We've got a rental firm that wants 300 palletizing robots a year: four-axis arms that stand on the floor and stack cases and sacks. They hire them out to bottlers and feed mills for a season, then truck them to the next site. Each has to carry 180 kg, gripper included, at 3.1 m from the waist axis, and keep the load level all the way. Speeds are 130°/s on waist and arm and 300°/s on the tool. The waist must turn 180° each way and the tool 300° each way. Some units stand on a plinth, so the tool flange must get 500 mm below its own foot at 1.5 m out. A 2-tonne forklift moves them, so stay under 2,000 kg.

The hire sites already have floor plates: M24 anchors on a 550 mm square, plus two 25 mm locating sleeves, diagonally opposite, each 212 mm and 282 mm off the centre lines. Grippers fit ISO 9409-1-125-6-M10 and need eight signal lines and 6 bar air. The separate cabinet gives 400 V three-phase from its servo drives, and 24 V. Halls are dusty and the floors get wet.

Expect rough handling. Crews will drive it into its end stops at full motor force, and sometimes at full speed with a load on. It must remember its position while switched off, a fitter must be able to re-zero it without instruments, and someone must be able to free the arm with the drives off. We build heavy machinery, but we don't cut gears or wind motors, and we have no press shop for dedicated dies.

## Design

**What 180 kg at 3.1 m asks**

The load weighs 1,766 N. I allow 70 kg for a wrist with its own drive. On a level upper arm 1,600 mm long, load and wrist ask (180 + 70) × 9.81 × 1.6 = 3,920 N m, and the arm's own weight brings that to about 4,390. This sizes the whole upper-arm drive.

A gantry would need a span of over 6 m to cover the same circle, and nobody trucks that from site to site. An arm with its second big drive at the elbow is simpler to draw, but that motor and reducer weigh some 86 kg. Carried 1,040 mm from the shoulder, they add 86 × 9.81 × 1.04 = 880 N m to the lower arm's load. So both drives go on one shoulder axis, on the two cheeks of a turning frame, with the reducers inside and the motors outside. One turns the lower arm. The other turns a 455 mm crank, whose rod pulls the upper arm's tail. Crank, rod, tail and lower arm form a true parallelogram.

The arms are 1,040 and 1,600 mm between pins. At the working limit the elbow is still 16.4° from straight, so they span 2,614 mm. With 300 mm from waist to shoulder and 246 mm from wrist to flange, reach is 3,160 mm.

**Keeping the load level**

With four driven axes, the wrist has to be levelled mechanically. A chain through the arms would run on a sprocket of about 80 mm radius and carry 603 N m / 0.08 m = 7.5 kN. It would stretch, and it would take the cables' room. I use two link loops joined by a rocker at the elbow. The links are 1,040 and 1,600 mm long, equal to the arms they follow. The upper link's lever is shortest, 158 mm, with the arm up at its working limit, and the link then carries 603 / 0.158 = 3.8 kN. That is a pull; should a hard stop reverse it, a 25 by 62 mm steel bar buckles only at about 65 kN. Both links are cut from S355 plate and bored.

**Four drives**

Reducers and motors are bought. At 80 % efficiency:

- Waist: 19.1 N m × 200 × 0.8 = 3,050 N m, with 7,840 at peak. A full-speed swing at full reach holds 9 kJ at 2.27 rad/s, an inertia of about 3,500 kg m², so the peak reaches full speed in about a second.
- Lower arm and crank: 32 × 192 × 0.8 = 4,915 N m each, held to the reducer's 4,900, with 12,250 at peak. The crank's 4,390 fits.
- Tool: 11.5 × 81 × 0.8 = 745 N m. A 180 kg layer of 1.2 by 0.8 m has 31 kg m², which the 2,200 N m peak stops in under 0.1 s.

Full speed asks 4,330, 4,160 and 4,050 rpm of the motors, which are good for 4,500, 4,300 and 4,300.

The lower arm is different. Leaning 85° forward it has 6,000 N m to hold, more than its reducer's rating. A bigger drive would widen the frame. Instead a gas spring, pinned to the frame and to a 184 mm lever under the arm's hub, takes 3,460 of it. A spring that only pushes would work against the drive when the arm leans back. This one has a chamber on each side of its piston, so it pushes forward and pulls back. The most the drive then has to hold is about 3,200 N m.

**Iron where it's stiff, aluminium where it's far out**

At 300 a year, cored sand castings suit the base, frame, arms, crank and rod. Weldments would need much fitting and would put seams where the load reverses. The lower arm is 178 by 134 mm outside. The upper beam is 153 by 130 with walls of 8 to 10 mm, and carries the cables inside. Ductile iron gives stiffness and takes a knock. The wrist housing is A356, since each kilogram there costs 16 N m at the crank; so is the rocker, which rides on the elbow. Where a reducer has to be clocked, a pilot or dowel centres it and a diamond pin clocks it, in seats cut in one set-up and held to 0.05 mm.

The rod is the hardest-worked piece. With the elbow opened to its working limit, crank and rod stand only 22° apart, so the drive's peak pulls 12,250 / (0.455 × sin 22°) = 72 kN. Against the elbow's open stop they stand 20° apart, and it pulls 12,250 / (0.455 × sin 20°) = 79 kN. My estimate for the cove under the rod's boss is 390 MPa in the first pose and 430 MPa in the second. EN-GJS-700-2 would yield at 400, and that is what the model still has. The rod has to become austempered iron, EN-GJS-1050-6, which yields at 700 and costs a heat treatment. It is to be bored after that, since the iron grows a little in it. The cove needs strain gauges on the first robot. Both ends of the rod run in forks, so that each pin is held on both sides.

**Stops that crews will hit**

A fixed waist stop can't allow a full turn, because dog and stop take up room themselves. Here a dog pushes a loose slider round until it meets an abutment, at 182° each way. The drive's peak puts 7,840 / 0.1725 = 45 kN on it. The slider's steel shoes yield at 85 kN and crush by about 110 mm in a full-speed crash if the drive cuts out; then they are renewed.

Six polyurethane buffers of 100 kN limit lower arm, crank and elbow, against at most 89 kN from drive and weight. The elbow's buffers also keep the parallelogram 15° or more from its dead centres. A domed buffer keeps the rod off the balancer.

For plinths the crank runs on to 120°. There the wrist's back enters a scoop in the arm's fork.

**Cables and air**

Everything rises through the hollow waist reducer. Half a turn over 750 mm of free length is 240° a metre, and the thickest cable bears 300. The air hose ends in a swivel and doesn't twist. The trunk to the wrist crosses each joint close to its axis, is tied to cast cleats, and is changed as one piece, with plugs at both ends. Plugs in the frame are sealed, and weep holes drain the frame and the connector plate. A boxed board on a mast counts motor turns, from a battery when the supply is off. Four buttons at the back of the frame release the brakes from the cabinet's 24 V. When the cabinet is dead, its plug is to be pulled from the foot and that of a 24 V battery box put in, to feed the same buttons. That box has still to be added to the robot.

**Putting it together**

The waist reducer, ring, motor and mast are screwed down in the open, then the frame drops over them. Lower arm and crank, each with its reducer, slide in from the front. Motors, upper arm, links and wrist follow; then the trunk is laid, and the wrist's drive goes in from below. The gas spring is fitted empty and filled in place. In service, six sunk screws hold each shoulder reducer while its motor is off.

**Check against the brief**

- 180 kg at 3.1 m: met, with 3,160 mm of reach. The crank's drive holds 90 % of its rating. With 0.5 s ramps I estimate a root mean square of 4,840 N m over a loaded move, so heat is to be tested. The bowed rod lets the tool sink by an estimated 20 mm at full reach.
- Speeds: within the motors' top speeds. Lifting 180 kg at full reach and full speed takes 4,390 × 2.27 / 0.8 = 12.5 kW from an 8 kW motor for a moment, so that is to be tested.
- Waist 180° and tool 300° each way: met. The tool axis has only the controller's limit.
- Level load: met by geometry; play to be measured.
- 500 mm below the foot at 1.5 m: met. With 60° of lean and the crank at 88°, the flange is about 570 mm below. At 120° the trunk bends tightly, so that pose isn't for every cycle.
- Under 2,000 kg: met by estimate, at 1,650 kg. The foot has no fork pockets, though; they and the folded arm's centre of gravity, which decides what a 2-tonne forklift can lift, have to be worked out.
- Floor plate, tool face, supplies and eight signals: met. Air: 6 bar at rest, but 1,200 Nl/min costs 1 bar on the way, so the gripper's flow has to be asked of the buyer.
- End stops at full motor force: met by the waist's slider and the six big buffers; missed by the rod against the elbow's open stop, at an estimated 430 MPa against a yield of 400, until it is austempered and yields at 700; missed also by the rod's domed buffer. That bears 40 kN, but sits within 200 mm of the rod's lower pin, where the lower arm's peak puts 12,250 / 0.2 = 61 kN or more on it. So the dome has to give way to a buffer sized for the worst lean, where the rod meets it some 130 mm from that pin and the peak alone asks 12,250 / 0.13 = 94 kN; whether one fits beside the balancer is still to be checked. Until then the controller has to keep the rod off the dome. The frame's anvil, which bears the 89 kN, comes to an estimated 290 MPa against a yield of 300, so it needs gauges too, and a root thick enough to bring it down to 200. The crank's 120° end has no stop of its own; at large lean only the controller guards it. It needs a buffer between crank and frame, whose place has to be worked out.
- Loaded crash at full speed: not shown at the waist, where a drive that keeps pushing at its peak makes the shoes crush by 9,000 / (85 − 45) = 225 mm of the 240 their holes have. Either the drive must surely cut out or the shoes need more stroke, and then it is still to be tested. Missed on the arm. Load and wrist alone bring 1.6 kJ about the elbow, and a buffer takes 0.5. The controller must brake first, and the arm's stops need crushable steel behind their buffers, as the waist has, which yields before rod or anvil does. Its stroke has to be worked out for all that moves, and may cost the elbow 13° at most: 30° from straight, the arm reaches just 3,100 mm.
- Position kept when off: provided; battery life to be tested. Re-zeroing: met, with pins in reamed holes on every axis, but the gripper and a pressed cap on the tail have to come off first.
- Freeing the arm with the drives off: met from the cabinet's 24 V; open with a dead cabinet, until there is a battery box. Each brake draws 0.8 A, so all four draw 3.2 A, and a box of 7 Ah would last over an hour. It has to be recharged before each hire. A released arm falls with its load, so it must be slung or propped first.
- Dust and wet floors: to be tested.
- No gear cutting, winding or dies: met.

The changes to rod, anvil, stops and foot, and the battery box, aren't in the model that follows yet. All of them hold up its release, since people work near a loaded arm.

design.py (build123d, millimetres) builds the pieces and their assembly, and ends with product, the parts list, where each made piece names the folder of its shop programs. Its other words: bodies: what moves as one, the first standing still; joins: how the copies of a body hold; joints: a tree, each at 0 in the pose drawn; stops: copies that meet at the end of a range; loops: pins that close a linkage; couples: gears, screws, belts and cables; followers: pushed along until they touch; order: each copy with the way it comes from, and how far; show: about six seconds of the product at work; stands: false if it is held, hung or bolted down; mounted: what a wall, door or bench holds; pushed: stays until it is moved on; carries: the load of its use; yearly: how many are made in a year; spec: the ratings, loads, sizes and flows of such a product; drives: what moves each axis; tools: tool points with their payload; unit: two parts of one bought reducer or screw; harnesses: wires and cables with their ends, holds and runs, cut to length; tolerances: datums, sizes and fits that matter, by piece. Part 1 of 5:

FILE: design.py
"""Four-axis palletizing robot: 180 kg at 3.1 m. Castings have x forward, y across and z up, and are parted across y."""
import functools
import math
from collections import namedtuple

from build123d import *


# ---------------------------------------------------------------- linkage, as (x, z)
SHOULDER = (300, 800)
LOWER_ARM, LEAN, ELBOW_BACK = 1040, 10, 40  # the elbow lies behind the middle of the arm's body
ELBOW = (-ELBOW_BACK, math.sqrt(LOWER_ARM**2 - ELBOW_BACK**2))
UPPER_ARM, BEAM_RISE, DROOP = 1600, 133, 4.2  # the beam runs above the elbow and falls toward the wrist
BEAM_END = (math.sqrt(UPPER_ARM**2 - BEAM_RISE**2), BEAM_RISE)
TAIL = (-600, -10)  # a pin through the tail and the rear rod zeroes axis 2
CRANK, CRANK_RISE = 455, 5
# The rear rod is pinned deep in the tail's fork, a crank's length from the elbow, so that the drive loop is a parallelogram
TAIL_PIN = (-CRANK * math.cos(math.radians(CRANK_RISE - DROOP)), CRANK * math.sin(math.radians(CRANK_RISE - DROOP)))
ROD_TOP = (LOWER_ARM * math.sin(math.radians(LEAN)), LOWER_ARM * math.cos(math.radians(LEAN)))
REAR_PIN = (-364, 196)  # from shoulder and elbow alike, so that the lower loop is a parallelogram
FRONT_PIN = (462, 342)  # from elbow and wrist pivot alike, so that the flange stays level
NOSE = (701, 376.5)  # a pin through the rocker's nose and the upper link zeroes axis 3
TOOL = (246, -290)
# Where the stops are met, in degrees: axis 1 to each side, the lower arm's lean, the crank, and the crank against the lower arm
SWING, LEAN_STOPS, CRANK_STOP, ELBOW_STOPS = 182, (-44, 87), -22, (-65, 72)
CRANK_LIMIT = 120  # the upper arm is right down here
FOOT_TURN = -17
DRAFT = 1.1
LEAD_IN, EDGE_BREAK = 1, 0.4  # where a milled seat runs out in a cast skin, which no cutter can follow, the edge is broken by hand
STOCK = 3

# ---------------------------------------------------------------- outer shapes
# An outline runs anticlockwise: (x, z, radius) is a rounded corner, Eye(x, z, radius) a circle that it wraps.
Eye = namedtuple("Eye", "x z r")

FOOT_HALF, FOOT_H, FOOT_DISC, FOOT_EDGE = 322, 54, 293, 14
FOOT_LOBE = [(240, 97), (FOOT_HALF, 194), (FOOT_HALF, FOOT_HALF), (194, FOOT_HALF), (97, 240)]
PEDESTAL_R, PEDESTAL_TOP = 241, 140
RING_R, RING_NECK, RING_BOTTOM, RING_STEP, RING_TOP = 280, 202, 142, 181, 202

FRAME_Y, CHEEK_OUT, CHEEK_IN, BOSS_R = 8, 196, 112, 163  # the cheeks stand a little toward the axis 3 side
FRAME_BACK, FRAME_TOP, SKIRT_TOP, NECK_R, FRAME_EDGE = -224, 893, 233, 221, 18
FRAME_SIDE = [(FRAME_BACK, 250, 30), (250, 250, 30), (250, 325, 30), Eye(*SHOULDER, BOSS_R + 3), (154, FRAME_TOP, 12), (84, FRAME_TOP, 32),
              (93, 835, 30), (108, 812, 20), (108, 724, 35), (35, 724, 35), (35, FRAME_TOP, 34), (FRAME_BACK, FRAME_TOP, 74)]
FRAME_HALF_SECTION = [(300, 180, 20), (CHEEK_OUT, 644, 280), (CHEEK_OUT, 1000, 20)]  # (y, z, radius)
NECK_FACET = [(160, 180, 20), (223, 294, 30), (234, 380, 50), (300, 520, 20), (300, 1000, 20)]  # the flats at the sides and the back run out in the neck
NECK_BACK = [(-160, 180, 20), (600, 180, 20), (600, 1000, 20), (-300, 1000, 20), (-300, 440, 20)]
CHEEK_PAD = [(232, 614, 5), (352, 614, 5), (358, 690, 5), (226, 690, 5)]  # under the near motor
NECK_RIBS, NECK_RIB_W, NECK_RIB_H = (-128, 126), 18, 2.5
FLARE = [(219, 262), (239, 366), (288, 430), (440, 560)]  # (radius, z): the cove and the cone over the neck
HORN = [(-152, 850, 14), (28, 850, 14), Eye(SHOULDER[0] + REAR_PIN[0], SHOULDER[1] + REAR_PIN[1] + 6, 43)]
HORN_IN = -156
CRADLE_END, CRADLE_TOP, CRADLE_AXIS, CRADLE_OUT, CRADLE_IN, CRADLE_BLEND = -420, 827, 616, 121, 107, 24
TRUNNION = (-309, 678)

ARM_DEPTH, ARM_HALF, ARM_PARTING, ARM_RECESS = 178, 67, -30, 8
ARM_RECESS_W, ARM_RECESS_ENDS = 102, (20, 947)  # the recessed rear face runs out on the hub
ARM_SIDE = [Eye(0, 76, ARM_DEPTH / 2), (ARM_DEPTH / 2, 1010, 70), (0, 1112, 60), (-ARM_DEPTH / 2, 1112, 40)]
HUB_NEAR, HUB_FAR, UPPER_PARTING = -105, 155, 40
HUB_SIDE = [(207, 28, 16), (207, 238, 16), (-100, 240, 200), Eye(*TAIL, 103), (-110, 28, 30)]
TAIL_TAPER = (-246, 55, 9, 15.5)  # x and z of the crease, its lean, and the angle at which the near side runs in
TAIL_BLEND, TAIL_RING_D, TAIL_RING_H = 34, 132, 6  # the broad blend along its far top edge, and the ring round each cap
LUG = Eye(0, 22, 104)
BEAM_H, BEAM_HALF, BEAM_EDGE = 153, 65, 10
HUB_RIB, HUB_RIB_T = [(145, 70, 5), (200, 70, 5), (200, 235, 5), (60, 235, 5)], 14  # the beam's sides run on inside the hub
SLOT_MOUTH = [(68, -45, 20), (91, 10, 40), (91, 90, 20)]  # the slot for the lower arm's head widens along the buffers' seat, clear of the beam's root
FORK_FROM, FORK_TO, FORK_HALF = 1190, 1530, 186
EAR_R, EAR_IN, EAR_OUT = 101, 143, 196
SCOOP_FROM, SCOOP_FALL, SCOOP_RIM = 1295, 16, 12  # with the upper arm right down, the wrist's back lies in a scoop in the fork's top
RIM_GAP, RIM_GAP_OUTSIDE = 5, 7  # and the scoop's two rims lie in grooves along that back's edges

# It is poured in EN-GJS-700-2, which yields at 400 MPa, and the other iron castings in EN-GJS-500-7; all are listed as ductile iron
ROD_NEAR, ROD_PARTING, ROD_FAR, ROD_EDGE, ROD_COVE = 52, 76, 112, 12, 50
ROD_EYE_FAR, ROD_TAPER = 99, (80, 240)  # between these heights its far side runs in, so that the lower eye enters the crank's fork
ROD_HOLE = (-123, 911)
ROD_SIDE = [Eye(0, 0, 55), (-191, 361, 90), (-135, 846, ROD_COVE), Eye(*ROD_HOLE, 55), (-62, 938, ROD_COVE), (55, 966, 150), Eye(*ROD_TOP, 54), Eye(35, 1019, 56), (-214, 986, 150), (-301, 346, 170)]

ROCKER_OUT, ROCKER_WEB, ROCKER_IN, ROCKER_HUB_IN, ROCKER_PARTING = -210, -180, -142, -110, -176
ROCKER_ARCH = (-95, 150, 175)
ROCKER_SIDE = [Eye(0, 0, 62), Eye(*NOSE, 36), Eye(*REAR_PIN, 42), ROCKER_ARCH]
ROCKER_POCKET, ROCKER_BLEND = [(-170, 203, 34), (-30, 55, 17), (40, 55, 45), (75, -40, 17), (730, 300, 17), (640, 362, 30)], 9

WRIST_HALF, WRIST_PARTING, WRIST_EDGE, WRIST_FLOOR, WRIST_FRONT = 175, -150, 20, -188, 403
WRIST_HORN = (455, 374)
WRIST_SIDE = [(103, WRIST_FLOOR, 30), (WRIST_FRONT, WRIST_FLOOR, 30), (WRIST_FRONT, -5, 30), (469, 135, 40), (469, 268, 30), Eye(*WRIST_HORN, 56), (350, 296, 30), (-50, -38, 30)]
WRIST_SHOULDER, WRIST_NECK, WRIST_HORN_IN = 90, (-102, 306), -134  # where the far side slopes in to the horn
WRIST_BARREL_R, WRIST_HUB = 86, 139

# ---------------------------------------------------------------- where the links stand
UP, DOWN, NEAR, FAR, AHEAD, BACK = (0, 0, 1), (0, 0, -1), (0, -1, 0), (0, 1, 0), (1, 0, 0), (-1, 0, 0)


def on(spot, y=0):
    """A point of the side elevation at a place across the robot."""
    return Vector(spot[0], y, spot[1])


def square_to(point, way):
    """The plane through a point that looks along way; its x is the piece's x where it can be, else y."""
    return Plane(point, x_dir=(0, 1, 0) if abs(Vector(way).X) > 0.01 else (1, 0, 0), z_dir=way)


def grid(point, way, spots):
    return [square_to(point, way).from_local_coords(spot) for spot in spots]


def bolt_circle(point, way, diameter, count, start=0):
    return grid(point, way, [Vector(diameter / 2, 0).rotate(Axis.Z, start + 360 * k / count) for k in range(count)])


def corners_of(length, width):
    return [(a * length / 2, b * width / 2) for a in (-1, 1) for b in (-1, 1)]


def aimed(start, target):
    """A place at start whose z points at target."""
    return Pos(start) * Rot(Y=math.degrees(math.atan2(target.X - start.X, target.Z - start.Z)))


def put(frame, point, way):
    return frame * square_to(point, way).location


def rising(angle):
    """The way that points so many degrees above straight ahead."""
    return Vector(AHEAD).rotate(Axis.Y, -angle)


def leaning(lean):
    """The lower arm's place."""
    return Pos(on(SHOULDER)) * Rot(Y=lean + math.degrees(math.asin(ELBOW_BACK / LOWER_ARM)))


BALANCER_LEVER, BALANCER_AHEAD = 184, 40  # the pin under the lower arm's hub
BALANCER_PIN = (BALANCER_LEVER * math.sin(math.radians(BALANCER_AHEAD)), -BALANCER_LEVER * math.cos(math.radians(BALANCER_AHEAD)))
ANCHOR = (SHOULDER[0] + REAR_PIN[0], SHOULDER[1] + REAR_PIN[1])

BASE_AT = Rot(Z=FOOT_TURN)
LOWER_AT = leaning(LEAN)
ROCKER_AT = Pos((LOWER_AT * Pos(on(ELBOW))).position)
UPPER_AT = ROCKER_AT * Rot(Y=DROOP)
WRIST_AT = Pos((UPPER_AT * Pos(on(BEAM_END))).position)
TAIL_AT = (UPPER_AT * Pos(on(TAIL))).position
CRANK_AT = Pos(on(SHOULDER)) * Rot(Y=CRANK_RISE)
ROD_AT = Pos((CRANK_AT * Pos(X=-CRANK)).position)
PORT = (ROD_AT.position.X, ROD_AT.position.Z)  # the crank pin and its circlip are reached through the cheeks here
LOWER_LINK_AT = aimed(on(ANCHOR), ROCKER_AT.position + on(REAR_PIN))
UPPER_LINK_AT = aimed(ROCKER_AT.position + on(FRONT_PIN), WRIST_AT.position + on(FRONT_PIN)) * Rot(Y=-90)
EYE_AT = (LOWER_AT * Pos(on(BALANCER_PIN))).position
BALANCER_AT = aimed(on(TRUNNION), EYE_AT)
BALANCER_LENGTH = (EYE_AT - on(TRUNNION)).length

# ---------------------------------------------------------------- stops, all
# A buffer stands on its seat's plane. Axis 2: one on the frame's anvil meets the arm's back, and one on the balancer's lug meets the anvil.
# Axis 3: one in the frame meets the crank; on the upper arm, one meets the lower arm's back and a pair its front.
# Each bears 100 kN and takes 0.5 kJ. The drive's peak and the weight together ask 89, 78, 44, 41 and twice 68 kN.
BUFFER_SIZE, BUFFER_H, BUFFER_PLATE, BUFFER_SCREWS = (80, 50), 25, 5, [(-25, 0), (25, 0)]
ARM_BACK, ANVIL_BACK, ANVIL_NEAR, ANVIL_FAR, ANVIL_COVE = ARM_RECESS - ARM_DEPTH / 2, 96, -120, 40, 60
ANVIL_SIDE = [(55, 634, 5), (172, 634, 5), (172, 888, 5), (ANVIL_BACK + 14, 888, 20), (ANVIL_BACK - 11, 882, 3), (ANVIL_BACK - 11, 865, 20), (ANVIL_BACK, 830, 20), (ANVIL_BACK, 722, 30), (55, 722, 5)]
LUG_SIDE, LUG_NEAR, LUG_FAR = [(-33, -120, 8), (-33, -218, 4), (20, -218, 35), (88, -116, 8)], -99, -19  # with the balancer's pin straight below the hub
LUG_HEEL = [(-33, -169, 4), *LUG_SIDE[1:3], (52, -169, 4)]  # what of the lug lies beside the reducer
CRANK_SIDE = [Eye(0, 0, 150), (-150, -62, 14), (-242, -128, 60), Eye(-CRANK, 0, 52), (-262, -238, 160)]  # bowed under the cheeks' notch
CRANK_FALL = 41.2  # of its lower edge, from the eye
BACK_SEAT = Plane(put(leaning(LEAN_STOPS[0]), (ARM_BACK - BUFFER_H, -8, 176), AHEAD))
LUG_SEAT = Plane(put(Rot(Y=-BALANCER_AHEAD), (LUG_SIDE[0][0], (LUG_NEAR + LUG_FAR) / 2, -192), BACK))
LEDGE_SEAT = Plane(put(CRANK_AT * Rot(Y=CRANK_STOP) * Pos(X=-CRANK) * Rot(Y=CRANK_FALL - 90), (-CRANK_SIDE[3].r - BUFFER_H, 75, -62), AHEAD))
OPEN_SEAT = Plane(put(Rot(Y=-ELBOW_STOPS[0]) * UPPER_AT.inverse() * LOWER_AT, (ARM_BACK - BUFFER_H, 0, ELBOW[1] - 300), AHEAD))
FOLD_SEAT = Plane(put(Rot(Y=-ELBOW_STOPS[1]) * UPPER_AT.inverse() * LOWER_AT, (ARM_DEPTH / 2 + BUFFER_H, 0, ELBOW[1] - 121), BACK))
FOLD_PAIR = [Plane(FOLD_SEAT.location * Pos(X=across) * Rot(Z=90)) for across in (-27, 27)]
# With the lower arm leaning back and the upper arm raised, a domed buffer over the far trunnion meets the rear rod before that comes near the balancer.
DOME_D, DOME_H, DOME_STUD, DOME_SEAT = 56, 34, 12, square_to((-308, 84, 728), rising(65))
# Axis 1 turns more than once round: a dog under the waist ring pushes a slider along, until its other end meets the stop ring's abutment, which lies outside the dog's track.
# The slider is two soft steel shoes with a buffer of 90 Shore A between them. Beside its holes a shoe yields at 85 kN, nearly twice what the drive's peak asks:
# a crash at full speed and reach (9 kJ) closes the holes by 110 of their 240 mm, while dog and abutment hold. The slider is then renewed.
DOG_SIZE, DOG_CORNER, DOG_H, DOG_SUNK, DOG_R, STOP_TURN = (60, 22), 10.5, 40, 25, 172.5, 22.5
STOP_RING_D, STOP_RING_BORE, ABUTMENT_R, STOP_RING_T, TONGUE_R, TONGUE_ANGLE, TONGUES = 441, 416, 187.5, 14, 232, 16, 8
SLIDER_IN, SLIDER_OUT, SHOE_T, SHOE_ANGLE, SHOE_HOLE_D, SHOE_HOLES, CUSHION_ANGLE, CUSHION_T = 161, 207, 15, 52, 30, 4, 24, 12
DOG_END = Vector(DOG_R, DOG_SIZE[0] / 2 - DOG_CORNER)
SLIDER_HALF = SHOE_ANGLE + CUSHION_ANGLE / 2
STOP_TRAVEL = SWING - 180 + SLIDER_HALF + math.degrees(math.atan2(DOG_END.Y, DOG_END.X) + math.asin(DOG_CORNER / DOG_END.length))
DOG_AT, STOP_AT = Vector(0, -DOG_R, RING_BOTTOM), Rot(Z=90)

# ---------------------------------------------------------------- drives and bearings, all
PITCH = {3: 0.5, 4: 0.7, 5: 0.8, 6: 1, 8: 1.25, 10: 1.5, 12: 1.75, 16: 2}
CLEAR = {3: 3.2, 5: 5.5, 6: 6.6, 8: 9, 10: 11, 12: 13.5, 16: 17.5}
SLIP, WIDE_SLIP, SEAT, CAP_PRESS = -0.04, -0.22, 0.02, 0.1  # what a shaft differs from its bore: pilots, wide pilots, the rear rod's bearings, caps
IRON_GRIP, LIGHT_GRIP = 0.05, 0.08  # by which a cup's seat is under size: in aluminium it stays tight when 25 K warm
DOWEL_D, DOWEL_L, CARRIER_DOWEL_D, CARRIER_DOWEL_L, CARRIER_PIN_HEAD = 10, 24, 12, 40, 17  # a pilot or a round dowel centres each reducer, and a diamond pin clocks it
PIN_ZONE = 0.05  # the position of those pilots and pin holes, which are cut in one set-up; a diamond pin takes up 0.08 of pitch either way

# stack: where the laminations start and end; coils: diameter and length of the winding's ends; bearing: where the rear one starts
Motor = namedtuple("Motor", "size length shaft screw stator_d stack coils bearing brake_to cap_from sockets power_plug")
WAIST_MOTOR = Motor(130, 296, 24, 8, 112, (34, 193), (102, 13), 208, 250, 256, 10, 23)
SHOULDER_MOTOR = Motor(172, 205, 32, 10, 156, (21, 141), (130, 11), 143, 179, 197, None, 23)  # both bearings reach in under the winding's ends
WRIST_MOTOR = Motor(130, 190, 24, 8, 112, (34, 87), (102, 13), 102, 144, 150, 15, 17)  # its sockets look toward the hatch
FRONT_BEARING_D, REAR_BEARING_D, MOTOR_BEARING_W, BEARING_HUB_T, BRAKE_D, RESOLVER_D = 72, 52, 16, 8, 104, 54
MOTOR_FLAT, STATOR_FLAT = 72, 70  # from the axis: the shoulder motor's flat top keys its stator
MOTOR_SPIGOT, MOTOR_BOLTS, MOTOR_SHAFT_L, MOTOR_FLANGE_T, SOCKET_OUT, SOCKET_APART, FEEDBACK_PLUG = 110, 145, 55, 14, 54, 28, 17
STATOR_BORE = 0.65  # of its outer diameter
GEAR_GAP = 10  # from a motor's face to its input gear

WAIST_SEAT, WAIST_PILOT, WAIST_FLANGE, WAIST_FLANGE_T, CARRIER_D, CARRIER_TOP, BASE_FLOOR, BASE_SLAB = 100, 370, 440, 25.5, 320, 150, 14, 42
DECK, DECK_D, WELL_R, TUBE_D, WAIST_MOTOR_Y = 208, 380, 187, 76, 110
WAIST_CASE_BOLTS = bolt_circle((0, 0, WAIST_SEAT), UP, 410, 16, 11.25)
CARRIER_BOLTS = [Vector(140, 0, DECK).rotate(Axis.Z, side + 12 * k) for side in (0, 180) for k in range(-3, 4)]
FRAME_BOLTS = bolt_circle((0, 0, RING_TOP), UP, 516, 12, 15)
DRIVER_WAY = Vector(FRAME_BOLTS[2].X, FRAME_BOLTS[2].Y).rotate(Axis.Z, -FOOT_TURN)  # through the foot; axis 1 brings each frame screw over it in turn
FRAME_DOWEL, WAIST_DOWEL = Vector(250, 0, RING_TOP), Vector(0, -140, CARRIER_TOP)
WAIST_ZERO, GAUGE_D = Vector(-262, 0), 10  # a pin through the waist ring into the foot zeroes axis 1
WEEP_WAY, WAIST_DRAIN, DRAIN_L = Vector(AHEAD).rotate(Axis.Z, -30), Vector(178, 0, 72), 66
WAIST_MOTOR_BOLTS = bolt_circle((0, WAIST_MOTOR_Y, DECK), UP, MOTOR_BOLTS, 4, 45)
WAIST_OIL = [Vector(-75, -70, DECK), Vector(-85, 20, DECK)]
TUBE_KEEPER = Vector(-50, 0, DECK)

CASE_D, CASE_FLANGE, CASE_FLANGE_T, CASE_BOLTS, CASE_PILOT_L, CASE_SCREWS = 284, 325, 33, 304, 33, 24
REDUCER_L, SHOULDER_CARRIER, FLANGE_D, FLANGE_T, FLANGE_PILOT, FLANGE_BOLTS, FLANGE_SCREWS = 125, 256, 262, 10, 170, 236, 17
UNDER_FLANGE, SUNK_HEAD = bolt_circle((0, 0, 0), UP, FLANGE_BOLTS, FLANGE_SCREWS, -90), 13  # a dowel and a diamond pin place the carrier, and six sunk screws hold it while the motor is off
SUNK_BOLTS, CARRIER_DOWELS = UNDER_FLANGE[1::3], [UNDER_FLANGE[5], UNDER_FLANGE[-5]]
ARM_OIL, CRANK_OIL, PLUG_L = (-15, 165), (105, 285), 8  # filler and drain in each hub's rim, in degrees
INPUT_RING, OIL_WAY_RING, RING_ROOM, FLANGE_GAP = 78, 14, 2.4, 0.2  # bores of the face O-rings, and the height that squeezes their 3 mm cord by a fifth
Seal = namedtuple("Seal", "shaft outside width")
SHOULDER_SEAL, GEAR_SEAL, ELBOW_SEAL, ROCKER_SEAL, WRIST_SEAL, END_COVER = Seal(48, 62, 8), Seal(40, 52, 7), Seal(30, 72, 7), Seal(55, 75, 8), Seal(70, 95, 10), Seal(0, 85, 10)
CHEEK_SEAT, CHEEK_BACK = 193, 168  # the two faces of a cheek's wall, from the frame's middle
CHEEK_COVE = 16  # at the root of that wall, round the reducer
HUB_FACE = CHEEK_BACK - REDUCER_L + CASE_PILOT_L
ARM_HUB_Y, CRANK_HUB_Y = FRAME_Y - HUB_FACE, FRAME_Y + HUB_FACE
ARM_DISC_IN, ARM_ROOT_IN, CRANK_DISC_IN, CRANK_NEAR, CRANK_FAR, CRANK_PARTING = -24, 12, 42, 34, 116, 47
ARM_ROOT_COVE = 25  # where the lower arm steps in beside the crank's hub
THRUST_FACE, PIN_HEAD_D, CRANK_CLIP = ROD_NEAR - 3, 47, 111  # the near prong of the crank's and the tail's fork; the crank pin's head, and the circlip behind it
LEAD_R, TRENCH_W = 68, 22  # a shoulder motor's leads pass this far under its axis

Bearing = namedtuple("Bearing", "bore outside width taper")
ELBOW_BEARING, ROCKER_BEARING, WRIST_BEARING = Bearing(45, 85, 32, 4), Bearing(45, 75, 20, 3), Bearing(60, 95, 23, 3)
ROD_BEARING, LINK_BEARING, ROD_END = Bearing(40, 68, 38, 0), Bearing(25, 47, 16, 0), Bearing(30, 62, 25, 0)
LUG_FACE, LUG_PIN_SEAT = -ROD_END.width / 2, 56
ELBOW_FACE, JOURNAL_D, JOURNAL_SEAT, ROCKER_BEARINGS = 68, 52, -97, (-120, -198)
ELBOW_WAY, ELBOW_SEAL_Y, SPACER_HALF, GUARD_T = 22, 30, 38, 0.3  # half the cable way, a seal's outer face, half the spacer; the sealing discs outside the cones
HEAD_WAY = (on(ARM_SIDE[2]) - on(ARM_SIDE[1])).normalized().rotate(Axis.Y, 90)  # the slope of the lower arm's head
ELBOW_NIPPLES = [on(ELBOW, y) + HEAD_WAY * HEAD_WAY.dot(on(ARM_SIDE[1]) - on(ELBOW)) for y in (-33, 33)]
ROCKER_NIPPLE = Vector(0, -160, 0) + rising(-70) * ROCKER_SIDE[0].r
ELBOW_BOLTS = bolt_circle((0, JOURNAL_SEAT, 0), NEAR, 84, 6)
ROD_BEARING_Y = ROD_NEAR + 3
TAIL_FACES, TAIL_SEATS, TAIL_BORE, TAIL_CAP_SEAT, TAIL_FLOOR = (-2, 158), (20, 141), 50, 80, THRUST_FACE - 20
PLUG_D, TAIL_PLUG_D = 54, 76  # a flush plug closes the tail shaft's way in
WRIST_JOURNAL_SEAT, WRIST_JOURNAL_D, WRIST_JOURNAL_BOLTS, WRIST_CAP_BOLTS = 186, 70, 104, 170
WRIST_CONE, WRIST_COVER_SEAT, WRIST_JOURNAL_L, WRIST_JOURNAL_FLOOR = 128, 100, 90, 20  # the outer faces of a cone and of the cover behind it
SHIM_T = 0.5  # under each wrist journal and the rocker's washer; the fitter picks its thickness, which sets the bearings' preload
LINK_T, LINK_GAP, LINK_SHOULDER, LINK_EYE_D, PIN_SEAT, STUD_SEAT, WASHER_T = 25, 1.5, 2.5, 41, 45, 12, 9
REAR_FACE, NOSE_FACE, WRIST_FACE = -152, -140, -130  # the faces on which the link pins stand
LOWER_LINK_W, LOWER_LINK_EYE, UPPER_LINK_H, UPPER_LINK_STEP = 44, 38, 62, WRIST_FACE - NOSE_FACE
UPPER_LINK_STEPS, STEP_BLEND = ((385, 550), (1270, 1435)), 500  # it steps on its far side near the rocker, and on its near side near the wrist
UPPER_LINK_RISE, UPPER_LINK_KNEE, ZERO_PIN_D, ZERO_SEAT_D = 32, NOSE[0] - FRONT_PIN[0], 16, 58  # its bar runs above its eyes, from the rocker's nose to the wrist's horn

WRIST_SEAT, WRIST_PILOT, WRIST_CASE_D, WRIST_CASE_TOP, WRIST_PLATE_T, TOOL_T = -181, 170, 204, -173, 18, 22
WRIST_CASE_BOLTS, WRIST_CASE_SCREWS, WRIST_RIB_H, WRIST_PLATE_BOLTS, TOOL_BOLTS, TOOL_SCREWS = 188, 20, 31, 150, 148, 12
WRIST_ZERO = Vector(TOOL[0] + 115, 0, WRIST_FLOOR)  # a gauge with two pins, here and in the tool's dowel hole, zeroes axis 4

BALANCER_D, BALANCER_BORE, BALANCER_BACK, BALANCER_FRONT, BALANCER_BOLTS = 190, 162, -197, -52, 176
HEAD_T, HEAD_HUB_D, HEAD_HUB_L, HUB_FLAT, BUSH_L = 16, 110, 62, 52, 20  # the trunnions enter a slim hub on the head, which leaves room for the rear rod and its buffer
TRUNNION_IN, TRUNNION_RIB = HEAD_HUB_D / 2 + 3, [(-335, 652, 20), (-215, 605, 8), (-215, 632, 8), (-288, 712, 8), (-335, 718, 8)]
# The gas spring has a chamber on each side of its piston. With the lower arm upright they balance, at 107 and 156 bar,
# so that it pushes when the arm leans forward and pulls when it leans back.
SPRING_SEAT, SPRING_END, SPRING_D, SPRING_BORE, SPRING_STUD, PUSH_ROD_D, PUSH_ROD_L = -161, 390, 60, 50, 20, 28, 514
SPRING_HOME, SPRING_STROKE, SPRING_GUIDE, SPRING_PISTON, JACKET_D, JACKET_L = 36, 340, 45, 20, 140, 100
ROD_END_R, ROD_END_T, ROD_END_W, ROD_END_NECK = 42, 30, 40, 72  # the neck runs from the eye to the spring's rod; the eye stands 20 out of the frame's front

# ---------------------------------------------------------------- covers and electrics, all
Cover = namedtuple("Cover", "length width thickness radius screws")
CONNECTOR_PLATE = Cover(208, 46, 4, 4, corners_of(190, 24))
FRONT_COVER = Cover(236, 108, 4, 12, [(side * x, y) for side in (-1, 1) for x, y in ((76, -44), (108, 44))])  # the lower screws stand in, where the neck's cone leaves the seat flat
ARM_COVER, WRIST_COVER = Cover(100, 150, 2, 12, corners_of(80, 130)), Cover(220, 116, 2, 12, corners_of(200, 96))
COVER_SUNK = 5
CONNECTOR_AT, TUNNEL_W, TUNNEL_H = Vector(266, 0, FOOT_H / 2), 168, 32
POWER_SOCKET_X, POST_X, SIGNAL_SOCKET_X, TOOL_SOCKET_X, AIR_X, POWER_CUTOUT = -42, 3, 20, 43, 68, (68, 26)
POST_L, POST_FLATS, PLATE_WEEP, AIR_THREAD, HOSE_D, HOSE_BORE = 130, 10, (POST_X, -14), 20, 12, 9
SOCKET_SCREWS, POWER_PITCH = corners_of(60, 35), (9, 8)
FRONT_WAY = Vector(1, 0, 0).rotate(Axis.Y, 26.3)
FRONT_COVER_AT = Vector(340, 0, 507) - FRONT_WAY * FRONT_COVER.thickness
BATTERY_AT, BATTERY_CUTOUT, BATTERY_L, BATTERY_SCREWS = (-28, -4), (58, 32), 58, corners_of(66, 24)
BUTTON_PANEL, BUTTON_PANEL_AT = Cover(40, 116, 2, 6, corners_of(24, 102)), Vector(-210, 174, 572)  # sunk in the far cheek's back, away from where the arm falls
BUTTONS = [(0, up) for up in (-30, -10, 10, 30)]
SILL = 575
ARM_COVERS = [Vector(ARM_DEPTH / 2 - COVER_SUNK, 0, z) for z in (290, 800)]
WRIST_COVER_AT, WRIST_TOOL_SOCKET, WRIST_AIR = Vector(WRIST_FRONT - 13, 0, -76), (72, 0), (-72, 0)
GUIDE_Y, GUIDE_T, GUIDE_W, GUIDE_SCREWS = 17, 2.5, 48, [(35, 44), (56, 44)]
GUIDE_FOOT = (34, 128)  # up the front cover
GUIDE_BLADE = [(-8, 88), (-62, 88), (-152, 178), (-122, 208), (-42, 128), (-8, 128)]  # (out of the cover, up the cover)
GUIDE_TIES, TIE_SLOT, TIE_BRIDGE = [(-72, 128), (-126, 182)], (10, 4), 14
MAST_AT, MAST_W, MAST_H, MAST_T, MAST_FOOT = Vector(48, -30, DECK), 142, 306, 4, 52
MAST_SCREWS, MAST_TIES = [(-26, 44), (26, 44)], {"buttons": (-14, 286), "earth": (-50, 286)}
SWIVEL_ON, SWIVEL_BACK, SWIVEL_DROP = (48, 288), 26, 45
BOARD_SIZE, BOARD_HOLES, BOARD_UP, BOARD_T, STANDOFF_D, STANDOFF_L = (120, 110), (112, 102), 205, 1.6, 4.2, 12
BOX_SIZE, BOX_ROOM, BOX_CORNER, BOX_SCREWS, BOX_H, BOX_T = (142, 132), (127, 117), 9, (130, 120), 24, 3
GASKET_T, GASKET_SET = 2, 1.6  # as cut, and squeezed by a fifth
AXIS_PLUGS = {"J2": (39, 10), "J3": (-39, 38), "J4": (39, 38), "J5": (13, 38), "J6": (-13, 38)}
SUPPLY_PLUGS = {"J1": (13, 10), "J7": (-13, 10), "J8": (-39, 10)}
BOARD_PLUGS = AXIS_PLUGS | SUPPLY_PLUGS
SOCKET_BODY, SOCKET_THREAD = MAST_T + GASKET_SET + BOX_H - BOX_T - STANDOFF_L - BOARD_T, 16
EARTH_AT, DECK_EARTH, LOWER_EARTH, UPPER_EARTH = Vector(228, -70, FOOT_H / 2), Vector(-95, -28, DECK), Vector(60, -12, 262), Vector(365, 8, 70)
TIE_BAR_D, CLEAT_D, CLEAT_L, CLEAT_TIE = 16, 12, 64, 20
FRAME_LANES = {"axis 2": -75, "tool": -18, "axis 4": 8, "axis 3": 70}
# On the near cheek: the runs through the waist rise to the first bar, turn over to the second, and come down past the third
RISER_BARS, RISER_LANES = {"up": ((-55, 785), rising(90)), "down": ((-3, 785), rising(-90)), "out": ((42, 610), rising(-55))}, {"power": -89, "signals": -62}
GUIDE_LANE, LOWER_LANES = 30.5, (18, 0)
BUTTON_POST, FRAME_BAR, LOWER_BARS, UPPER_BARS, WRIST_BAR = (-146, 500), (205, 472), [(25, 310), (25, 780)], [(400, 140), (1280, 150)], (90, -7)
BEAM_WINDOWS, BEAM_RIM, BEAM_WALL, WRIST_WALL, FRAME_WALL = [(358, 106, 72), (1340, 108, 104)], (9, 4), 9, 10, 62

# ---------------------------------------------------------------- machining: what is cut from each side of a piece
SetUp = namedtuple("SetUp", "name up cuts")
Spot = namedtuple("Spot", "name at d stock cored", defaults=(STOCK, 0))  # a round face, cleaned down to at
BackSpot = namedtuple("BackSpot", "name at d stock cored")  # the same behind a wall, reached through its bore
Recess = namedtuple("Recess", "name at length width radius stock")  # an oblong face
Spigot = namedtuple("Spigot", "name at d outside height")
Bore = namedtuple("Bore", "name at d depth cored fit", defaults=(0, True))  # a fit is H7 and has a lead-in
Groove = namedtuple("Groove", "name at d width bore")
Drilled = namedtuple("Drilled", "name spots d depth flat", defaults=(False,))
Reamed = namedtuple("Reamed", "name spots d depth")
Tapped = namedtuple("Tapped", "name spots d depth")
Port = namedtuple("Port", "name spots d depth way")  # a thread of 1 mm pitch for a plug or nipple, whose core hole goes on as the way for oil or grease
Sunk = namedtuple("Sunk", "name spots d")


def shifted(spots, x=0, y=0, z=0):
    return [spot + Vector(x, y, z) for spot in spots]


def cover_screws(cover, at, way):
    return grid(at, way, cover.screws)


def cover_seat(cover, at, way, stock=8):
    return [Recess("cover seat", at, cover.length + 2, cover.width + 2, cover.radius + 1, stock), Tapped("cover screws", cover_screws(cover, at, way), 5, 12)]


def buffer_cuts(*seats):
    return [SetUp("buffer seat", seat.z_dir, [Tapped("buffer screws", [seat.from_local_coords(spot) for spot in BUFFER_SCREWS], 6, 11)]) for seat in seats]


def oil_cuts(y, angles):
    return [SetUp("rim", rising(angle), [Port("oil plug", [Vector(0, y, 0) + rising(angle) * (BOSS_R + 1)], 10, PLUG_L + 3, 30)]) for angle in angles]


def cheek_cuts(side):
    seat = on(SHOULDER, FRAME_Y + side * CHEEK_SEAT)
    sunk, dowels = [[seat + on((spot.X, spot.Y)) for spot in spots] for spots in (SUNK_BOLTS, CARRIER_DOWELS)]
    return [Spot("motor flange seat", seat, FLANGE_D + 8, 5, FLANGE_PILOT - 6), Bore("motor flange bore", seat, FLANGE_PILOT + 0.2, 30, FLANGE_PILOT - 6),
            BackSpot("carrier seat", on(SHOULDER, FRAME_Y + side * CHEEK_BACK), SHOULDER_CARRIER + 4, STOCK, FLANGE_PILOT),
            Drilled("carrier screws", bolt_circle(seat, (0, side, 0), FLANGE_BOLTS, FLANGE_SCREWS, -90 * side) + sunk, CLEAR[12], 28), Drilled("sunk screw heads", sunk, 20, SUNK_HEAD, True),
            Reamed("carrier dowels", dowels, CARRIER_DOWEL_D, 27), Spot("trunnion face", on(TRUNNION, side * 114), 48, 18), Bore("trunnion seat", on(TRUNNION, side * 114), 36, 116 - TRUNNION_IN)]


def hub_cuts(y, way):
    face = Vector(0, y, 0)
    return [Spot("reducer face", face, CASE_FLANGE + 8, STOCK, CASE_D - 8), Bore("reducer pilot", face, CASE_D, CASE_PILOT_L + 2, CASE_D - 8),
            Tapped("reducer screws", bolt_circle(face, way, CASE_BOLTS, CASE_SCREWS, 7.5), 10, 22), Reamed("dowel", grid(face, way, [(CASE_BOLTS / 2, 0)]), DOWEL_D, DOWEL_L / 2)]


def elbow_cuts(side):
    mouth = on(ELBOW, side * ELBOW_FACE)
    return [Spot("head face", mouth, 124, STOCK, 62), Bore("bearing seat", mouth, ELBOW_BEARING.outside - IRON_GRIP, ELBOW_BEARING.width, 64),
            Bore("seal seat", on(ELBOW, side * (ELBOW_FACE - ELBOW_BEARING.width)), ELBOW_SEAL.outside, ELBOW_FACE - ELBOW_BEARING.width - ELBOW_WAY + STOCK, 64)]


def pin_cuts(spot, face, stock):
    return [Spot("washer seat", on(spot, face - PIN_SEAT), 48, stock), Bore("pin seat", on(spot, face - PIN_SEAT), LINK_BEARING.bore, PIN_SEAT + 5),
            BackSpot("link face", on(spot, face), 42, STOCK, LINK_BEARING.bore)]


def stud_cuts(face, d):
    return [Spot("link face", on(FRONT_PIN, face), d), Bore("stud seat", on(FRONT_PIN, face), LINK_BEARING.bore, STUD_SEAT), Tapped("stud screw", [on(FRONT_PIN, face - STUD_SEAT)], 10, 24)]


def link_eye_cuts(at):
    depth = LINK_T - LINK_SHOULDER
    return [Bore("eye", at, LINK_EYE_D, LINK_T + 0.5, 0, False), Bore("bearing seat", at, LINK_BEARING.outside, depth, LINK_EYE_D),
            Groove("circlip groove", at - Vector(0, depth - LINK_BEARING.width, 0), 49.5, 1.85, LINK_BEARING.outside)]


def rod_eye_cuts(spot, stock):
    mouth = on(spot, ROD_EYE_FAR)
    return [Spot("eye face", mouth, 82, stock, 56), Bore("bearing seat", mouth, ROD_BEARING.outside - SEAT, ROD_EYE_FAR - ROD_BEARING_Y, 60),
            Groove("circlip groove", on(spot, ROD_BEARING_Y + ROD_BEARING.width), 71, 2.65, ROD_BEARING.outside)]


def arm_end_cuts(side):
    way, ear, seat = (0, side, 0), on(BEAM_END, side * EAR_OUT), on(BEAM_END, side * WRIST_JOURNAL_SEAT)
    face, floor = TAIL_FACES[side > 0], TAIL_SEATS[side > 0]
    return [Spot("ear face", ear, 2 * EAR_R + 6, STOCK, 60), Spot("journal flange seat", seat, 132, EAR_OUT - WRIST_JOURNAL_SEAT, 60), Bore("wrist journal seat", seat, WRIST_JOURNAL_D, 46, 62),
            Tapped("journal screws", bolt_circle(seat, way, WRIST_JOURNAL_BOLTS, 6), 8, 18), Tapped("cap screws", bolt_circle(ear, way, WRIST_CAP_BOLTS, 3, -side * (90 + DROOP)), 6, 13),
            Spot("tail face", on(TAIL, face), 98, STOCK if side > 0 else 24), Bore("tail cap seat", on(TAIL, face), TAIL_CAP_SEAT, abs(face - floor))]


def barrel_cuts(side):
    mouth = Vector(0, side * WRIST_HUB, 0)
    floor = WRIST_CONE - WRIST_BEARING.width
    return [Spot("barrel face", mouth, 130, STOCK, 74), Bore("bearing seat", mouth, WRIST_BEARING.outside - LIGHT_GRIP, WRIST_HUB - floor, 78),
            Bore("cover seat", Vector(0, side * floor, 0), END_COVER.outside, floor - WRIST_COVER_SEAT + END_COVER.width, 78)]


BASE_CUTS = [
    SetUp("underside", DOWN, [Spot("foot", Vector(), 2 * FOOT_DISC - 9), *[Recess("foot lobe", Vector(*spot), 236, 236, 11, STOCK) for spot in corners_of(410, 410)],
                              *[Bore("M24 anchor hole", Vector(*spot), 26, FOOT_H + 1, 0, False) for spot in corners_of(550, 550)],
                              *[Bore("locating sleeve hole", Vector(212, 282) * side, 25, FOOT_H + 1) for side in (1, -1)], Bore("driver's way", DRIVER_WAY, 18, FOOT_H + 1, 0, False)]),
    SetUp("pedestal", UP, [Spot("reducer seat", Vector(0, 0, WAIST_SEAT), WAIST_FLANGE + 3, STOCK + 3, WAIST_PILOT - 8), Bore("reducer pilot", Vector(0, 0, WAIST_SEAT), WAIST_PILOT, 17, WAIST_PILOT - 8),
                           Tapped("reducer screws", WAIST_CASE_BOLTS, 12, 24), Reamed("zeroing hole", [WAIST_ZERO.rotate(Axis.Z, -FOOT_TURN) + Vector(0, 0, FOOT_H)], GAUGE_D, 16)]),
    SetUp("connector side", AHEAD, [Recess("plate seat", CONNECTOR_AT, CONNECTOR_PLATE.length + 4, FOOT_H + 30, 11, 28), Tapped("plate screws", cover_screws(CONNECTOR_PLATE, CONNECTOR_AT, AHEAD), 5, 12),
                                    Spot("earth boss", EARTH_AT, 24), Tapped("earth screw", [EARTH_AT], 6, 12), Drilled("drain pipe", [WAIST_DRAIN + Vector(DRAIN_L, 0)], 16, DRAIN_L)])]
WAIST_RING_CUTS = [
    SetUp("deck", UP, [Spot("deck", Vector(0, 0, DECK), DECK_D + 14, STOCK, TUBE_D - 10),
                      Bore("cable tube seat", Vector(0, 0, DECK), TUBE_D, 64, TUBE_D - 8), Bore("motor pilot", Vector(0, WAIST_MOTOR_Y, DECK), MOTOR_SPIGOT, 8),
                      Bore("gear way", Vector(0, WAIST_MOTOR_Y, DECK - 8), 46, 56, 0, False), Bore("shaft seal seat", Vector(0, WAIST_MOTOR_Y, DECK - 8), GEAR_SEAL.outside, 14),
                      Bore("cable tube collar", Vector(0, 0, DECK), 87, 6, TUBE_D, False), Tapped("keeper and earth screws", [TUBE_KEEPER, DECK_EARTH], 6, 16),
                      Tapped("motor screws", WAIST_MOTOR_BOLTS, 8, 19), Drilled("carrier screws", CARRIER_BOLTS, CLEAR[16], 64),
                      Tapped("mast screws", [MAST_AT + Vector(out, x) for x, out in MAST_SCREWS], 6, 16), Drilled("oil ways", WAIST_OIL, 8.5, 64), Tapped("oil plugs", WAIST_OIL, 10, 15)]),
    SetUp("rim", UP, [Spigot("frame pilot", Vector(0, 0, RING_TOP), DECK_D + WIDE_SLIP, 2 * RING_R + 4, DECK - RING_TOP), Drilled("frame screws", FRAME_BOLTS, CLEAR[12], 24),
                      Reamed("frame dowel", [FRAME_DOWEL], DOWEL_D, DOWEL_L / 2), Reamed("zeroing hole", [WAIST_ZERO + Vector(0, 0, RING_TOP)], GAUGE_D, 24)]),
    SetUp("underside", DOWN, [Spot("rim", Vector(0, 0, RING_BOTTOM), 2 * RING_NECK + 6, STOCK, TUBE_D - 10), Bore("carrier pilot", Vector(0, 0, RING_BOTTOM), CARRIER_D, CARRIER_TOP - RING_BOTTOM, TUBE_D - 10),
                              Reamed("carrier dowel", [WAIST_DOWEL], DOWEL_D, DOWEL_L / 2 + 1),
                              Recess("dog's pocket", DOG_AT + Vector(0, 0, DOG_SUNK), DOG_SIZE[0] + 0.4, DOG_SIZE[1] + 0.4, DOG_CORNER, DOG_SUNK), Tapped("dog's screw", [DOG_AT + Vector(0, 0, DOG_SUNK)], 8, 17)]),
    SetUp("rim's underside", DOWN, [Drilled("screw heads", shifted(FRAME_BOLTS, z=RING_STEP - RING_TOP), 20, 12, True)])]
FRAME_CUTS = [
    SetUp("underside", DOWN, [Spot("skirt", Vector(0, 0, RING_TOP), 2 * RING_R + 6, STOCK + 1, 2 * WELL_R - 4), Bore("pilot", Vector(0, 0, RING_TOP), DECK_D, 8, 2 * WELL_R - 2),
                              Tapped("frame screws", FRAME_BOLTS, 12, 36), Reamed("dowel", [FRAME_DOWEL], DOWEL_D, DOWEL_L / 2 + 1), Drilled("zeroing pin's way", [WAIST_ZERO + Vector(0, 0, RING_TOP)], CLEAR[10], 34)]),
    SetUp("axis 2 side", NEAR, [*cheek_cuts(-1), Spot("horn boss", on(ANCHOR, REAR_FACE - PIN_SEAT), 80), *pin_cuts(ANCHOR, REAR_FACE, STOCK)[1:],
                                Spot("port face", on(PORT, -190), 110, STOCK, 50), Bore("port cap seat", on(PORT, -190), 60, 14, 52)]),
    SetUp("axis 3 side", FAR, [*cheek_cuts(1), Spot("port face", on(PORT, 207), 76, STOCK, 46), Bore("port plug seat", on(PORT, 207), PLUG_D, 14, 48)]),
    SetUp("front", FRONT_WAY, [*cover_seat(FRONT_COVER, FRONT_COVER_AT, FRONT_WAY), Tapped("guide screws", grid(FRONT_COVER_AT, FRONT_WAY, GUIDE_SCREWS), 5, 12)])]
FRAME_JIG_CUTS = [*buffer_cuts(BACK_SEAT, LEDGE_SEAT), SetUp("dome seat", DOME_SEAT.z_dir, [Tapped("buffer stud", [DOME_SEAT.origin], 8, DOME_STUD + 2)]),
                  SetUp("back", BACK, [Tapped("panel screws", cover_screws(BUTTON_PANEL, BUTTON_PANEL_AT, BACK), 5, 12)]),
                  SetUp("skirt", WEEP_WAY, [Drilled("weep hole", [WEEP_WAY * RING_R + Vector(0, 0, DECK + 4)], 8, RING_R - WELL_R + 4)])]
LOWER_ARM_CUTS = [
    SetUp("reducer side", NEAR, [*hub_cuts(ARM_HUB_Y, NEAR), *elbow_cuts(-1)]),
    SetUp("crank side", FAR, [*elbow_cuts(1), Spot("rod end face", on(BALANCER_PIN, LUG_FACE), 46), Bore("balancer pin's seat", on(BALANCER_PIN, LUG_FACE), ROD_END.bore + SLIP / 2 - IRON_GRIP, LUG_PIN_SEAT),
                              Tapped("balancer pin's screw", [on(BALANCER_PIN, LUG_FACE - LUG_PIN_SEAT)], 10, 19)]),
    SetUp("front", AHEAD, [cut for at in ARM_COVERS for cut in cover_seat(ARM_COVER, at, AHEAD)] + [Spot("earth lug", LOWER_EARTH, 36), Tapped("earth screw", [LOWER_EARTH], 6, 12)])]
ARM_OIL_CUTS, CRANK_OIL_CUTS = oil_cuts(ARM_HUB_Y + CASE_PILOT_L, ARM_OIL), oil_cuts(CRANK_HUB_Y - CASE_PILOT_L, CRANK_OIL)
LOWER_JIG_CUTS = [*ARM_OIL_CUTS, *buffer_cuts(LUG_SEAT), SetUp("head", HEAD_WAY, [Port("grease nipples", ELBOW_NIPPLES, 6, 9, 48)])]

CRANK_CUTS = [
    SetUp("reducer side", FAR, [*hub_cuts(CRANK_HUB_Y, FAR), Bore("pin's head", Vector(-CRANK, CRANK_FAR, 0), PIN_HEAD_D, CRANK_FAR - ROD_EYE_FAR),
                                Groove("circlip groove", Vector(-CRANK, CRANK_CLIP, 0), 49.5, 1.85, PIN_HEAD_D), Spot("washer face", Vector(-CRANK, THRUST_FACE, 0), PIN_HEAD_D - 0.4),
                                Bore("pin's end", Vector(-CRANK, THRUST_FACE, 0), ROD_BEARING.bore + SLIP - SEAT, THRUST_FACE - CRANK_NEAR + 0.5)])]
REAR_ROD_CUTS = [SetUp("eyes", FAR, [*rod_eye_cuts((0, 0), STOCK), *rod_eye_cuts(ROD_TOP, ROD_FAR - ROD_EYE_FAR), Reamed("zeroing hole", [TAIL_AT - ROD_AT.position + Vector(0, ROD_FAR, 0)], GAUGE_D, 25)])]
UPPER_ARM_CUTS = [
    SetUp("rocker side", NEAR, [Spot("journal flange seat", Vector(0, JOURNAL_SEAT, 0), 112, 9, JOURNAL_D - 8), Bore("elbow journal seat", Vector(0, JOURNAL_SEAT, 0), JOURNAL_D, 28, JOURNAL_D - 8),
                                Tapped("journal screws", ELBOW_BOLTS, 8, 28), *arm_end_cuts(-1)]),
    SetUp("rod side", FAR, [Spot("journal mouth", Vector(0, HUB_FAR - 1, 0), JOURNAL_D + 4, 2, JOURNAL_D - 8), Bore("elbow journal seat", Vector(0, HUB_FAR - 1, 0), JOURNAL_D, 85, JOURNAL_D - 8), *arm_end_cuts(1),
                            Reamed("zeroing hole", [on(TAIL, TAIL_SEATS[1])], GAUGE_D, 32), Bore("plug seat", on(TAIL_PIN, HUB_FAR), TAIL_PLUG_D, HUB_FAR - TAIL_SEATS[1]),
                            Bore("tail shaft's head", on(TAIL_PIN, TAIL_SEATS[1]), TAIL_BORE, 31), Spot("washer face", on(TAIL_PIN, THRUST_FACE), TAIL_BORE - 0.4),
                            Bore("tail shaft's end", on(TAIL_PIN, THRUST_FACE), ROD_BEARING.bore, THRUST_FACE - TAIL_FLOOR)])]
UPPER_JIG_CUTS = [SetUp("underside", DOWN, [Tapped("earth screw", [UPPER_EARTH], 6, 15)]), SetUp("rod side", FAR, [Tapped("tail screw", [on(TAIL_PIN, TAIL_FLOOR)], 12, 26)]),
                  *buffer_cuts(OPEN_SEAT, *FOLD_PAIR)]
ROCKER_CUTS = [
    SetUp("outer side", NEAR, [Spot("hub face", Vector(0, ROCKER_OUT - 1, 0), 112, STOCK, 62), Bore("bearing seat", Vector(0, ROCKER_OUT - 1, 0), ROCKER_BEARING.outside - LIGHT_GRIP, 33, 66),
                               *pin_cuts(REAR_PIN, REAR_FACE, 14), Reamed("zeroing hole", [on(NOSE, -224)], ZERO_PIN_D, 65)]),
    SetUp("inner side", FAR, [Spot("hub face", Vector(0, ROCKER_HUB_IN, 0), 112, STOCK, 62), Bore("bearing seat", Vector(0, ROCKER_HUB_IN, 0), ROCKER_BEARING.outside - LIGHT_GRIP, 30, 66), *stud_cuts(NOSE_FACE, 60)])]
ROCKER_JIG_CUTS = [SetUp("hub", rising(-70), [Port("grease nipple", [ROCKER_NIPPLE], 6, 9, 34)])]
WRIST_CUTS = [
    SetUp("underside", DOWN, [Spot("reducer seat", Vector(TOOL[0], 0, WRIST_SEAT), WRIST_CASE_D + 3, 8, WRIST_PILOT - 8), Bore("reducer pilot", Vector(TOOL[0], 0, WRIST_SEAT), WRIST_PILOT, 24, WRIST_PILOT - 8),
                              Tapped("reducer screws", bolt_circle((TOOL[0], 0, WRIST_SEAT), UP, WRIST_CASE_BOLTS, WRIST_CASE_SCREWS), 8, 25), Reamed("zeroing hole", [WRIST_ZERO], GAUGE_D, 14)]),
    SetUp("link side", NEAR, [*barrel_cuts(-1), Spot("lifting eye seat", on(WRIST_HORN, -WRIST_HALF), 44, 5), Tapped("lifting eye", [on(WRIST_HORN, -WRIST_HALF)], 12, 24)]),
    SetUp("front", AHEAD, cover_seat(WRIST_COVER, WRIST_COVER_AT, AHEAD, 14)),
    SetUp("far side", FAR, [*barrel_cuts(1), *stud_cuts(WRIST_FACE, 44)])]
LOWER_LINK_CUTS = [SetUp("eyes", FAR, [cut for z in (0, LOWER_ARM) for cut in link_eye_cuts(Vector(0, LINK_T, z))])]
LINK_ZERO = Plane(UPPER_LINK_AT).to_local_coords(ROCKER_AT.position + on(NOSE))
ZERO_SEAT = LINK_ZERO + Vector(0, LINK_T - 1, 0)
UPPER_LINK_CUTS = [SetUp("far side", FAR, [*link_eye_cuts(Vector(0, LINK_T, 0)), *link_eye_cuts(Vector(UPPER_ARM, LINK_T + UPPER_LINK_STEP, 0)),
                                           Spot("zeroing pin's seat", ZERO_SEAT, ZERO_SEAT_D, 1), Drilled("zeroing hole's start", [ZERO_SEAT], 10, 10),
                                           Sunk("zeroing hole", [ZERO_SEAT], ZERO_PIN_D + 2 * EDGE_BREAK)]),
                   SetUp("near side", NEAR, [Reamed("zeroing hole", [LINK_ZERO], ZERO_PIN_D, LINK_T + 1), Sunk("zeroing hole", [LINK_ZERO], ZERO_PIN_D + 2 * EDGE_BREAK),
                                             *[Sunk("eye", [at], LINK_EYE_D + 2 * EDGE_BREAK) for at in (Vector(), Vector(UPPER_ARM, UPPER_LINK_STEP, 0))]])]

MOTOR_FLANGE_L = CHEEK_SEAT - CHEEK_BACK + 5 + FLANGE_T
MOTOR_FLANGE_CUTS = [
    SetUp("inner side", DOWN, [Drilled("motor screws", bolt_circle((0, 0, 0), UP, MOTOR_BOLTS, 4, 45), CLEAR[10], MOTOR_FLANGE_L + 1), Drilled("screw heads", bolt_circle((0, 0, 0), UP, MOTOR_BOLTS, 4, 45), 17.5, 11, True),
                               Drilled("lead hole", [Vector(0, -LEAD_R, 0)], TRENCH_W, MOTOR_FLANGE_L + 1), Recess("lead slot", Vector(0, -LEAD_R - 12, 29), TRENCH_W, 44, 9, 29),
                               Drilled("carrier screws", bolt_circle((0, 0, MOTOR_FLANGE_L - FLANGE_T), UP, FLANGE_BOLTS, FLANGE_SCREWS, 90), CLEAR[12], FLANGE_T + 1)])]
MOTOR_PLATE_CUTS = [
    SetUp("top", UP, [Tapped("motor screws", bolt_circle((0, 0, WRIST_PLATE_T + 4), UP, MOTOR_BOLTS, 4, 45), 8, WRIST_PLATE_T + 3),
                      Drilled("plate screws", bolt_circle((0, 0, WRIST_PLATE_T + 4), UP, WRIST_PLATE_BOLTS, 4), CLEAR[8], WRIST_PLATE_T + 1),
                      Drilled("screw heads", bolt_circle((0, 0, WRIST_PLATE_T + 4), UP, WRIST_PLATE_BOLTS, 4), 14, 9, True)])]
TOOL_THREADS, TOOL_DOWEL, TOOL_HEADS = bolt_circle((0, 0, 0), UP, 125, 6, 30), [Vector(62.5, 0, 0)], bolt_circle((0, 0, 0), UP, TOOL_BOLTS, TOOL_SCREWS, 15)
TOOL_FLANGE_CUTS = [  # the tool face is ISO 9409-1-125-6-M10
    SetUp("tool face", DOWN, [Tapped("tool screws", TOOL_THREADS, 10, 15), Reamed("tool dowel", TOOL_DOWEL, 10, 12),
                              Drilled("flange screws", TOOL_HEADS, CLEAR[8], TOOL_T + 1), Drilled("screw heads", TOOL_HEADS, 14, 9, True),
                              *[Sunk("hole mouths", spots, d + 2 * EDGE_BREAK) for spots, d in ((TOOL_THREADS + TOOL_DOWEL, 10), (TOOL_HEADS, 14))]])]


def flange_cuts(z, circle):
    spots = bolt_circle((0, 0, z), UP, circle, 6)
    return [SetUp("flange", UP, [Drilled("screws", spots, CLEAR[8], 11), Sunk("screw heads", spots, 17.92)])]


ROCKER_JOURNAL_CUTS, WRIST_JOURNAL_CUTS = flange_cuts(69, 84), flange_cuts(WRIST_JOURNAL_L, WRIST_JOURNAL_BOLTS)
WRIST_GREASE_CUTS = [SetUp("flange", UP, [Port("grease nipple", [Vector(0, 0, WRIST_JOURNAL_FLOOR)], 6, 9, WRIST_JOURNAL_FLOOR + 2)])]
BOX_CUTS = [SetUp("open side", DOWN, [Recess("room", Vector(0, 0, BOX_H - BOX_T), *BOX_ROOM, BOX_CORNER, BOX_H - BOX_T), Tapped("box screws", [Vector(spot) for spot in corners_of(*BOX_SCREWS)], 5, 13),
                                      Drilled("sockets", [Vector(*spot, BOX_H - BOX_T) for spot in BOARD_PLUGS.values()], 12.2, BOX_T + 1)])]
DOG_CUTS = [SetUp("free end", DOWN, [Drilled("screw head", [Vector()], 14, 9, True), Drilled("screw", [Vector()], CLEAR[8], DOG_H + 1)])]
FRONT_COVER_CUTS = [SetUp("face", UP, [Tapped("battery holder's screws", grid((*BATTERY_AT, FRONT_COVER.thickness), UP, BATTERY_SCREWS), 3, FRONT_COVER.thickness + 2)])]
WRIST_CAP_CUTS = [SetUp("face", UP, [Drilled("screws", bolt_circle((0, 0, 14), UP, WRIST_CAP_BOLTS, 3, 90), CLEAR[6], 11), Drilled("screw heads", bolt_circle((0, 0, 14), UP, WRIST_CAP_BOLTS, 3, 90), 18, 6, True)])]
CONNECTOR_PLATE_CUTS = [SetUp("face", UP, [Tapped("socket screws", grid((POWER_SOCKET_X, 0, CONNECTOR_PLATE.thickness), UP, SOCKET_SCREWS), 3, CONNECTOR_PLATE.thickness + 2)])]
BALANCER_L = BALANCER_FRONT - BALANCER_BACK
BALANCER_HOUSING_CUTS = [SetUp("front", UP, [Tapped("head screws", bolt_circle((0, 0, BALANCER_L), UP, BALANCER_BOLTS, 8, 22.5), 6, 14)])]
HEAD_BOLTS = bolt_circle((0, 0, 4 + HEAD_T), UP, BALANCER_BOLTS, 8, 22.5)
BALANCER_HEAD_CUTS = [SetUp("front", UP, [Drilled("screws", HEAD_BOLTS, CLEAR[6], HEAD_T + 1), Drilled("screw heads", HEAD_BOLTS, 10.5, 7, True)]),
                      *[SetUp("trunnion side", (0, side, 0), [Spot("flat", flat, 42, 3), Bore("bush seat", flat, 34, BUSH_L)]) for side in (-1, 1) for flat in [Vector(0, side * HUB_FLAT, 4 - BALANCER_FRONT)]]]
ROD_END_CUTS = [SetUp("eye", FAR, [Bore("eye", Vector(0, ROD_END_T / 2, 0), ROD_END.outside - 6, ROD_END_T + 0.5, ROD_END.outside - 12, False),
                                   Bore("bearing seat", Vector(0, ROD_END_T / 2, 0), ROD_END.outside - IRON_GRIP, (ROD_END_T + ROD_END.width) / 2, ROD_END.outside - 6)]),
                SetUp("neck", DOWN, [Spot("rod's seat", Vector(0, 0, -ROD_END_NECK), 54), Tapped("rod's stud", [Vector(0, 0, -ROD_END_NECK)], 16, SPRING_STUD + 4)])]
ROD_END_NIPPLE = square_to(rising(140) * ROD_END_R, rising(140))
ROD_END_JIG_CUTS = [SetUp("rim", ROD_END_NIPPLE.z_dir, [Port("grease nipple", [ROD_END_NIPPLE.origin], 6, 9, ROD_END_R - ROD_END.outside / 2 + 1)])]

# ---------------------------------------------------------------- turned pieces, as (diameter, length) from z = 0 up
# bores: the same inside, with diameter 0 where the piece is solid; tap: (thread, depth) in the top end; edge: the chamfers; rounds: radii in their place, at the bottom and top ends
Turned = namedtuple("Turned", "steps bores tap edge rounds", defaults=((), None, 0.5, (0, 0)))
CABLE_TUBE = Turned([(TUBE_D - 3, 114), (TUBE_D + CAP_PRESS, 36), (86, 6), (TUBE_D, 24)], [(64, 180)], edge=1)  # it stands above the deck, so that water leaves by the weep hole
MOTOR_FLANGE = Turned([(FLANGE_PILOT + SLIP, MOTOR_FLANGE_L - FLANGE_T), (FLANGE_D, FLANGE_T)],
                      [(INPUT_RING + 6, RING_ROOM - FLANGE_GAP), (SHOULDER_SEAL.outside, 11 - RING_ROOM + FLANGE_GAP), (56, MOTOR_FLANGE_L - 18), (MOTOR_SPIGOT, 7)], edge=0.8)
MOTOR_PLATE = Turned([(60 + SLIP, 4), (168, WRIST_PLATE_T)], [(GEAR_SEAL.outside, 8), (46, WRIST_PLATE_T - 11), (MOTOR_SPIGOT, 7)])
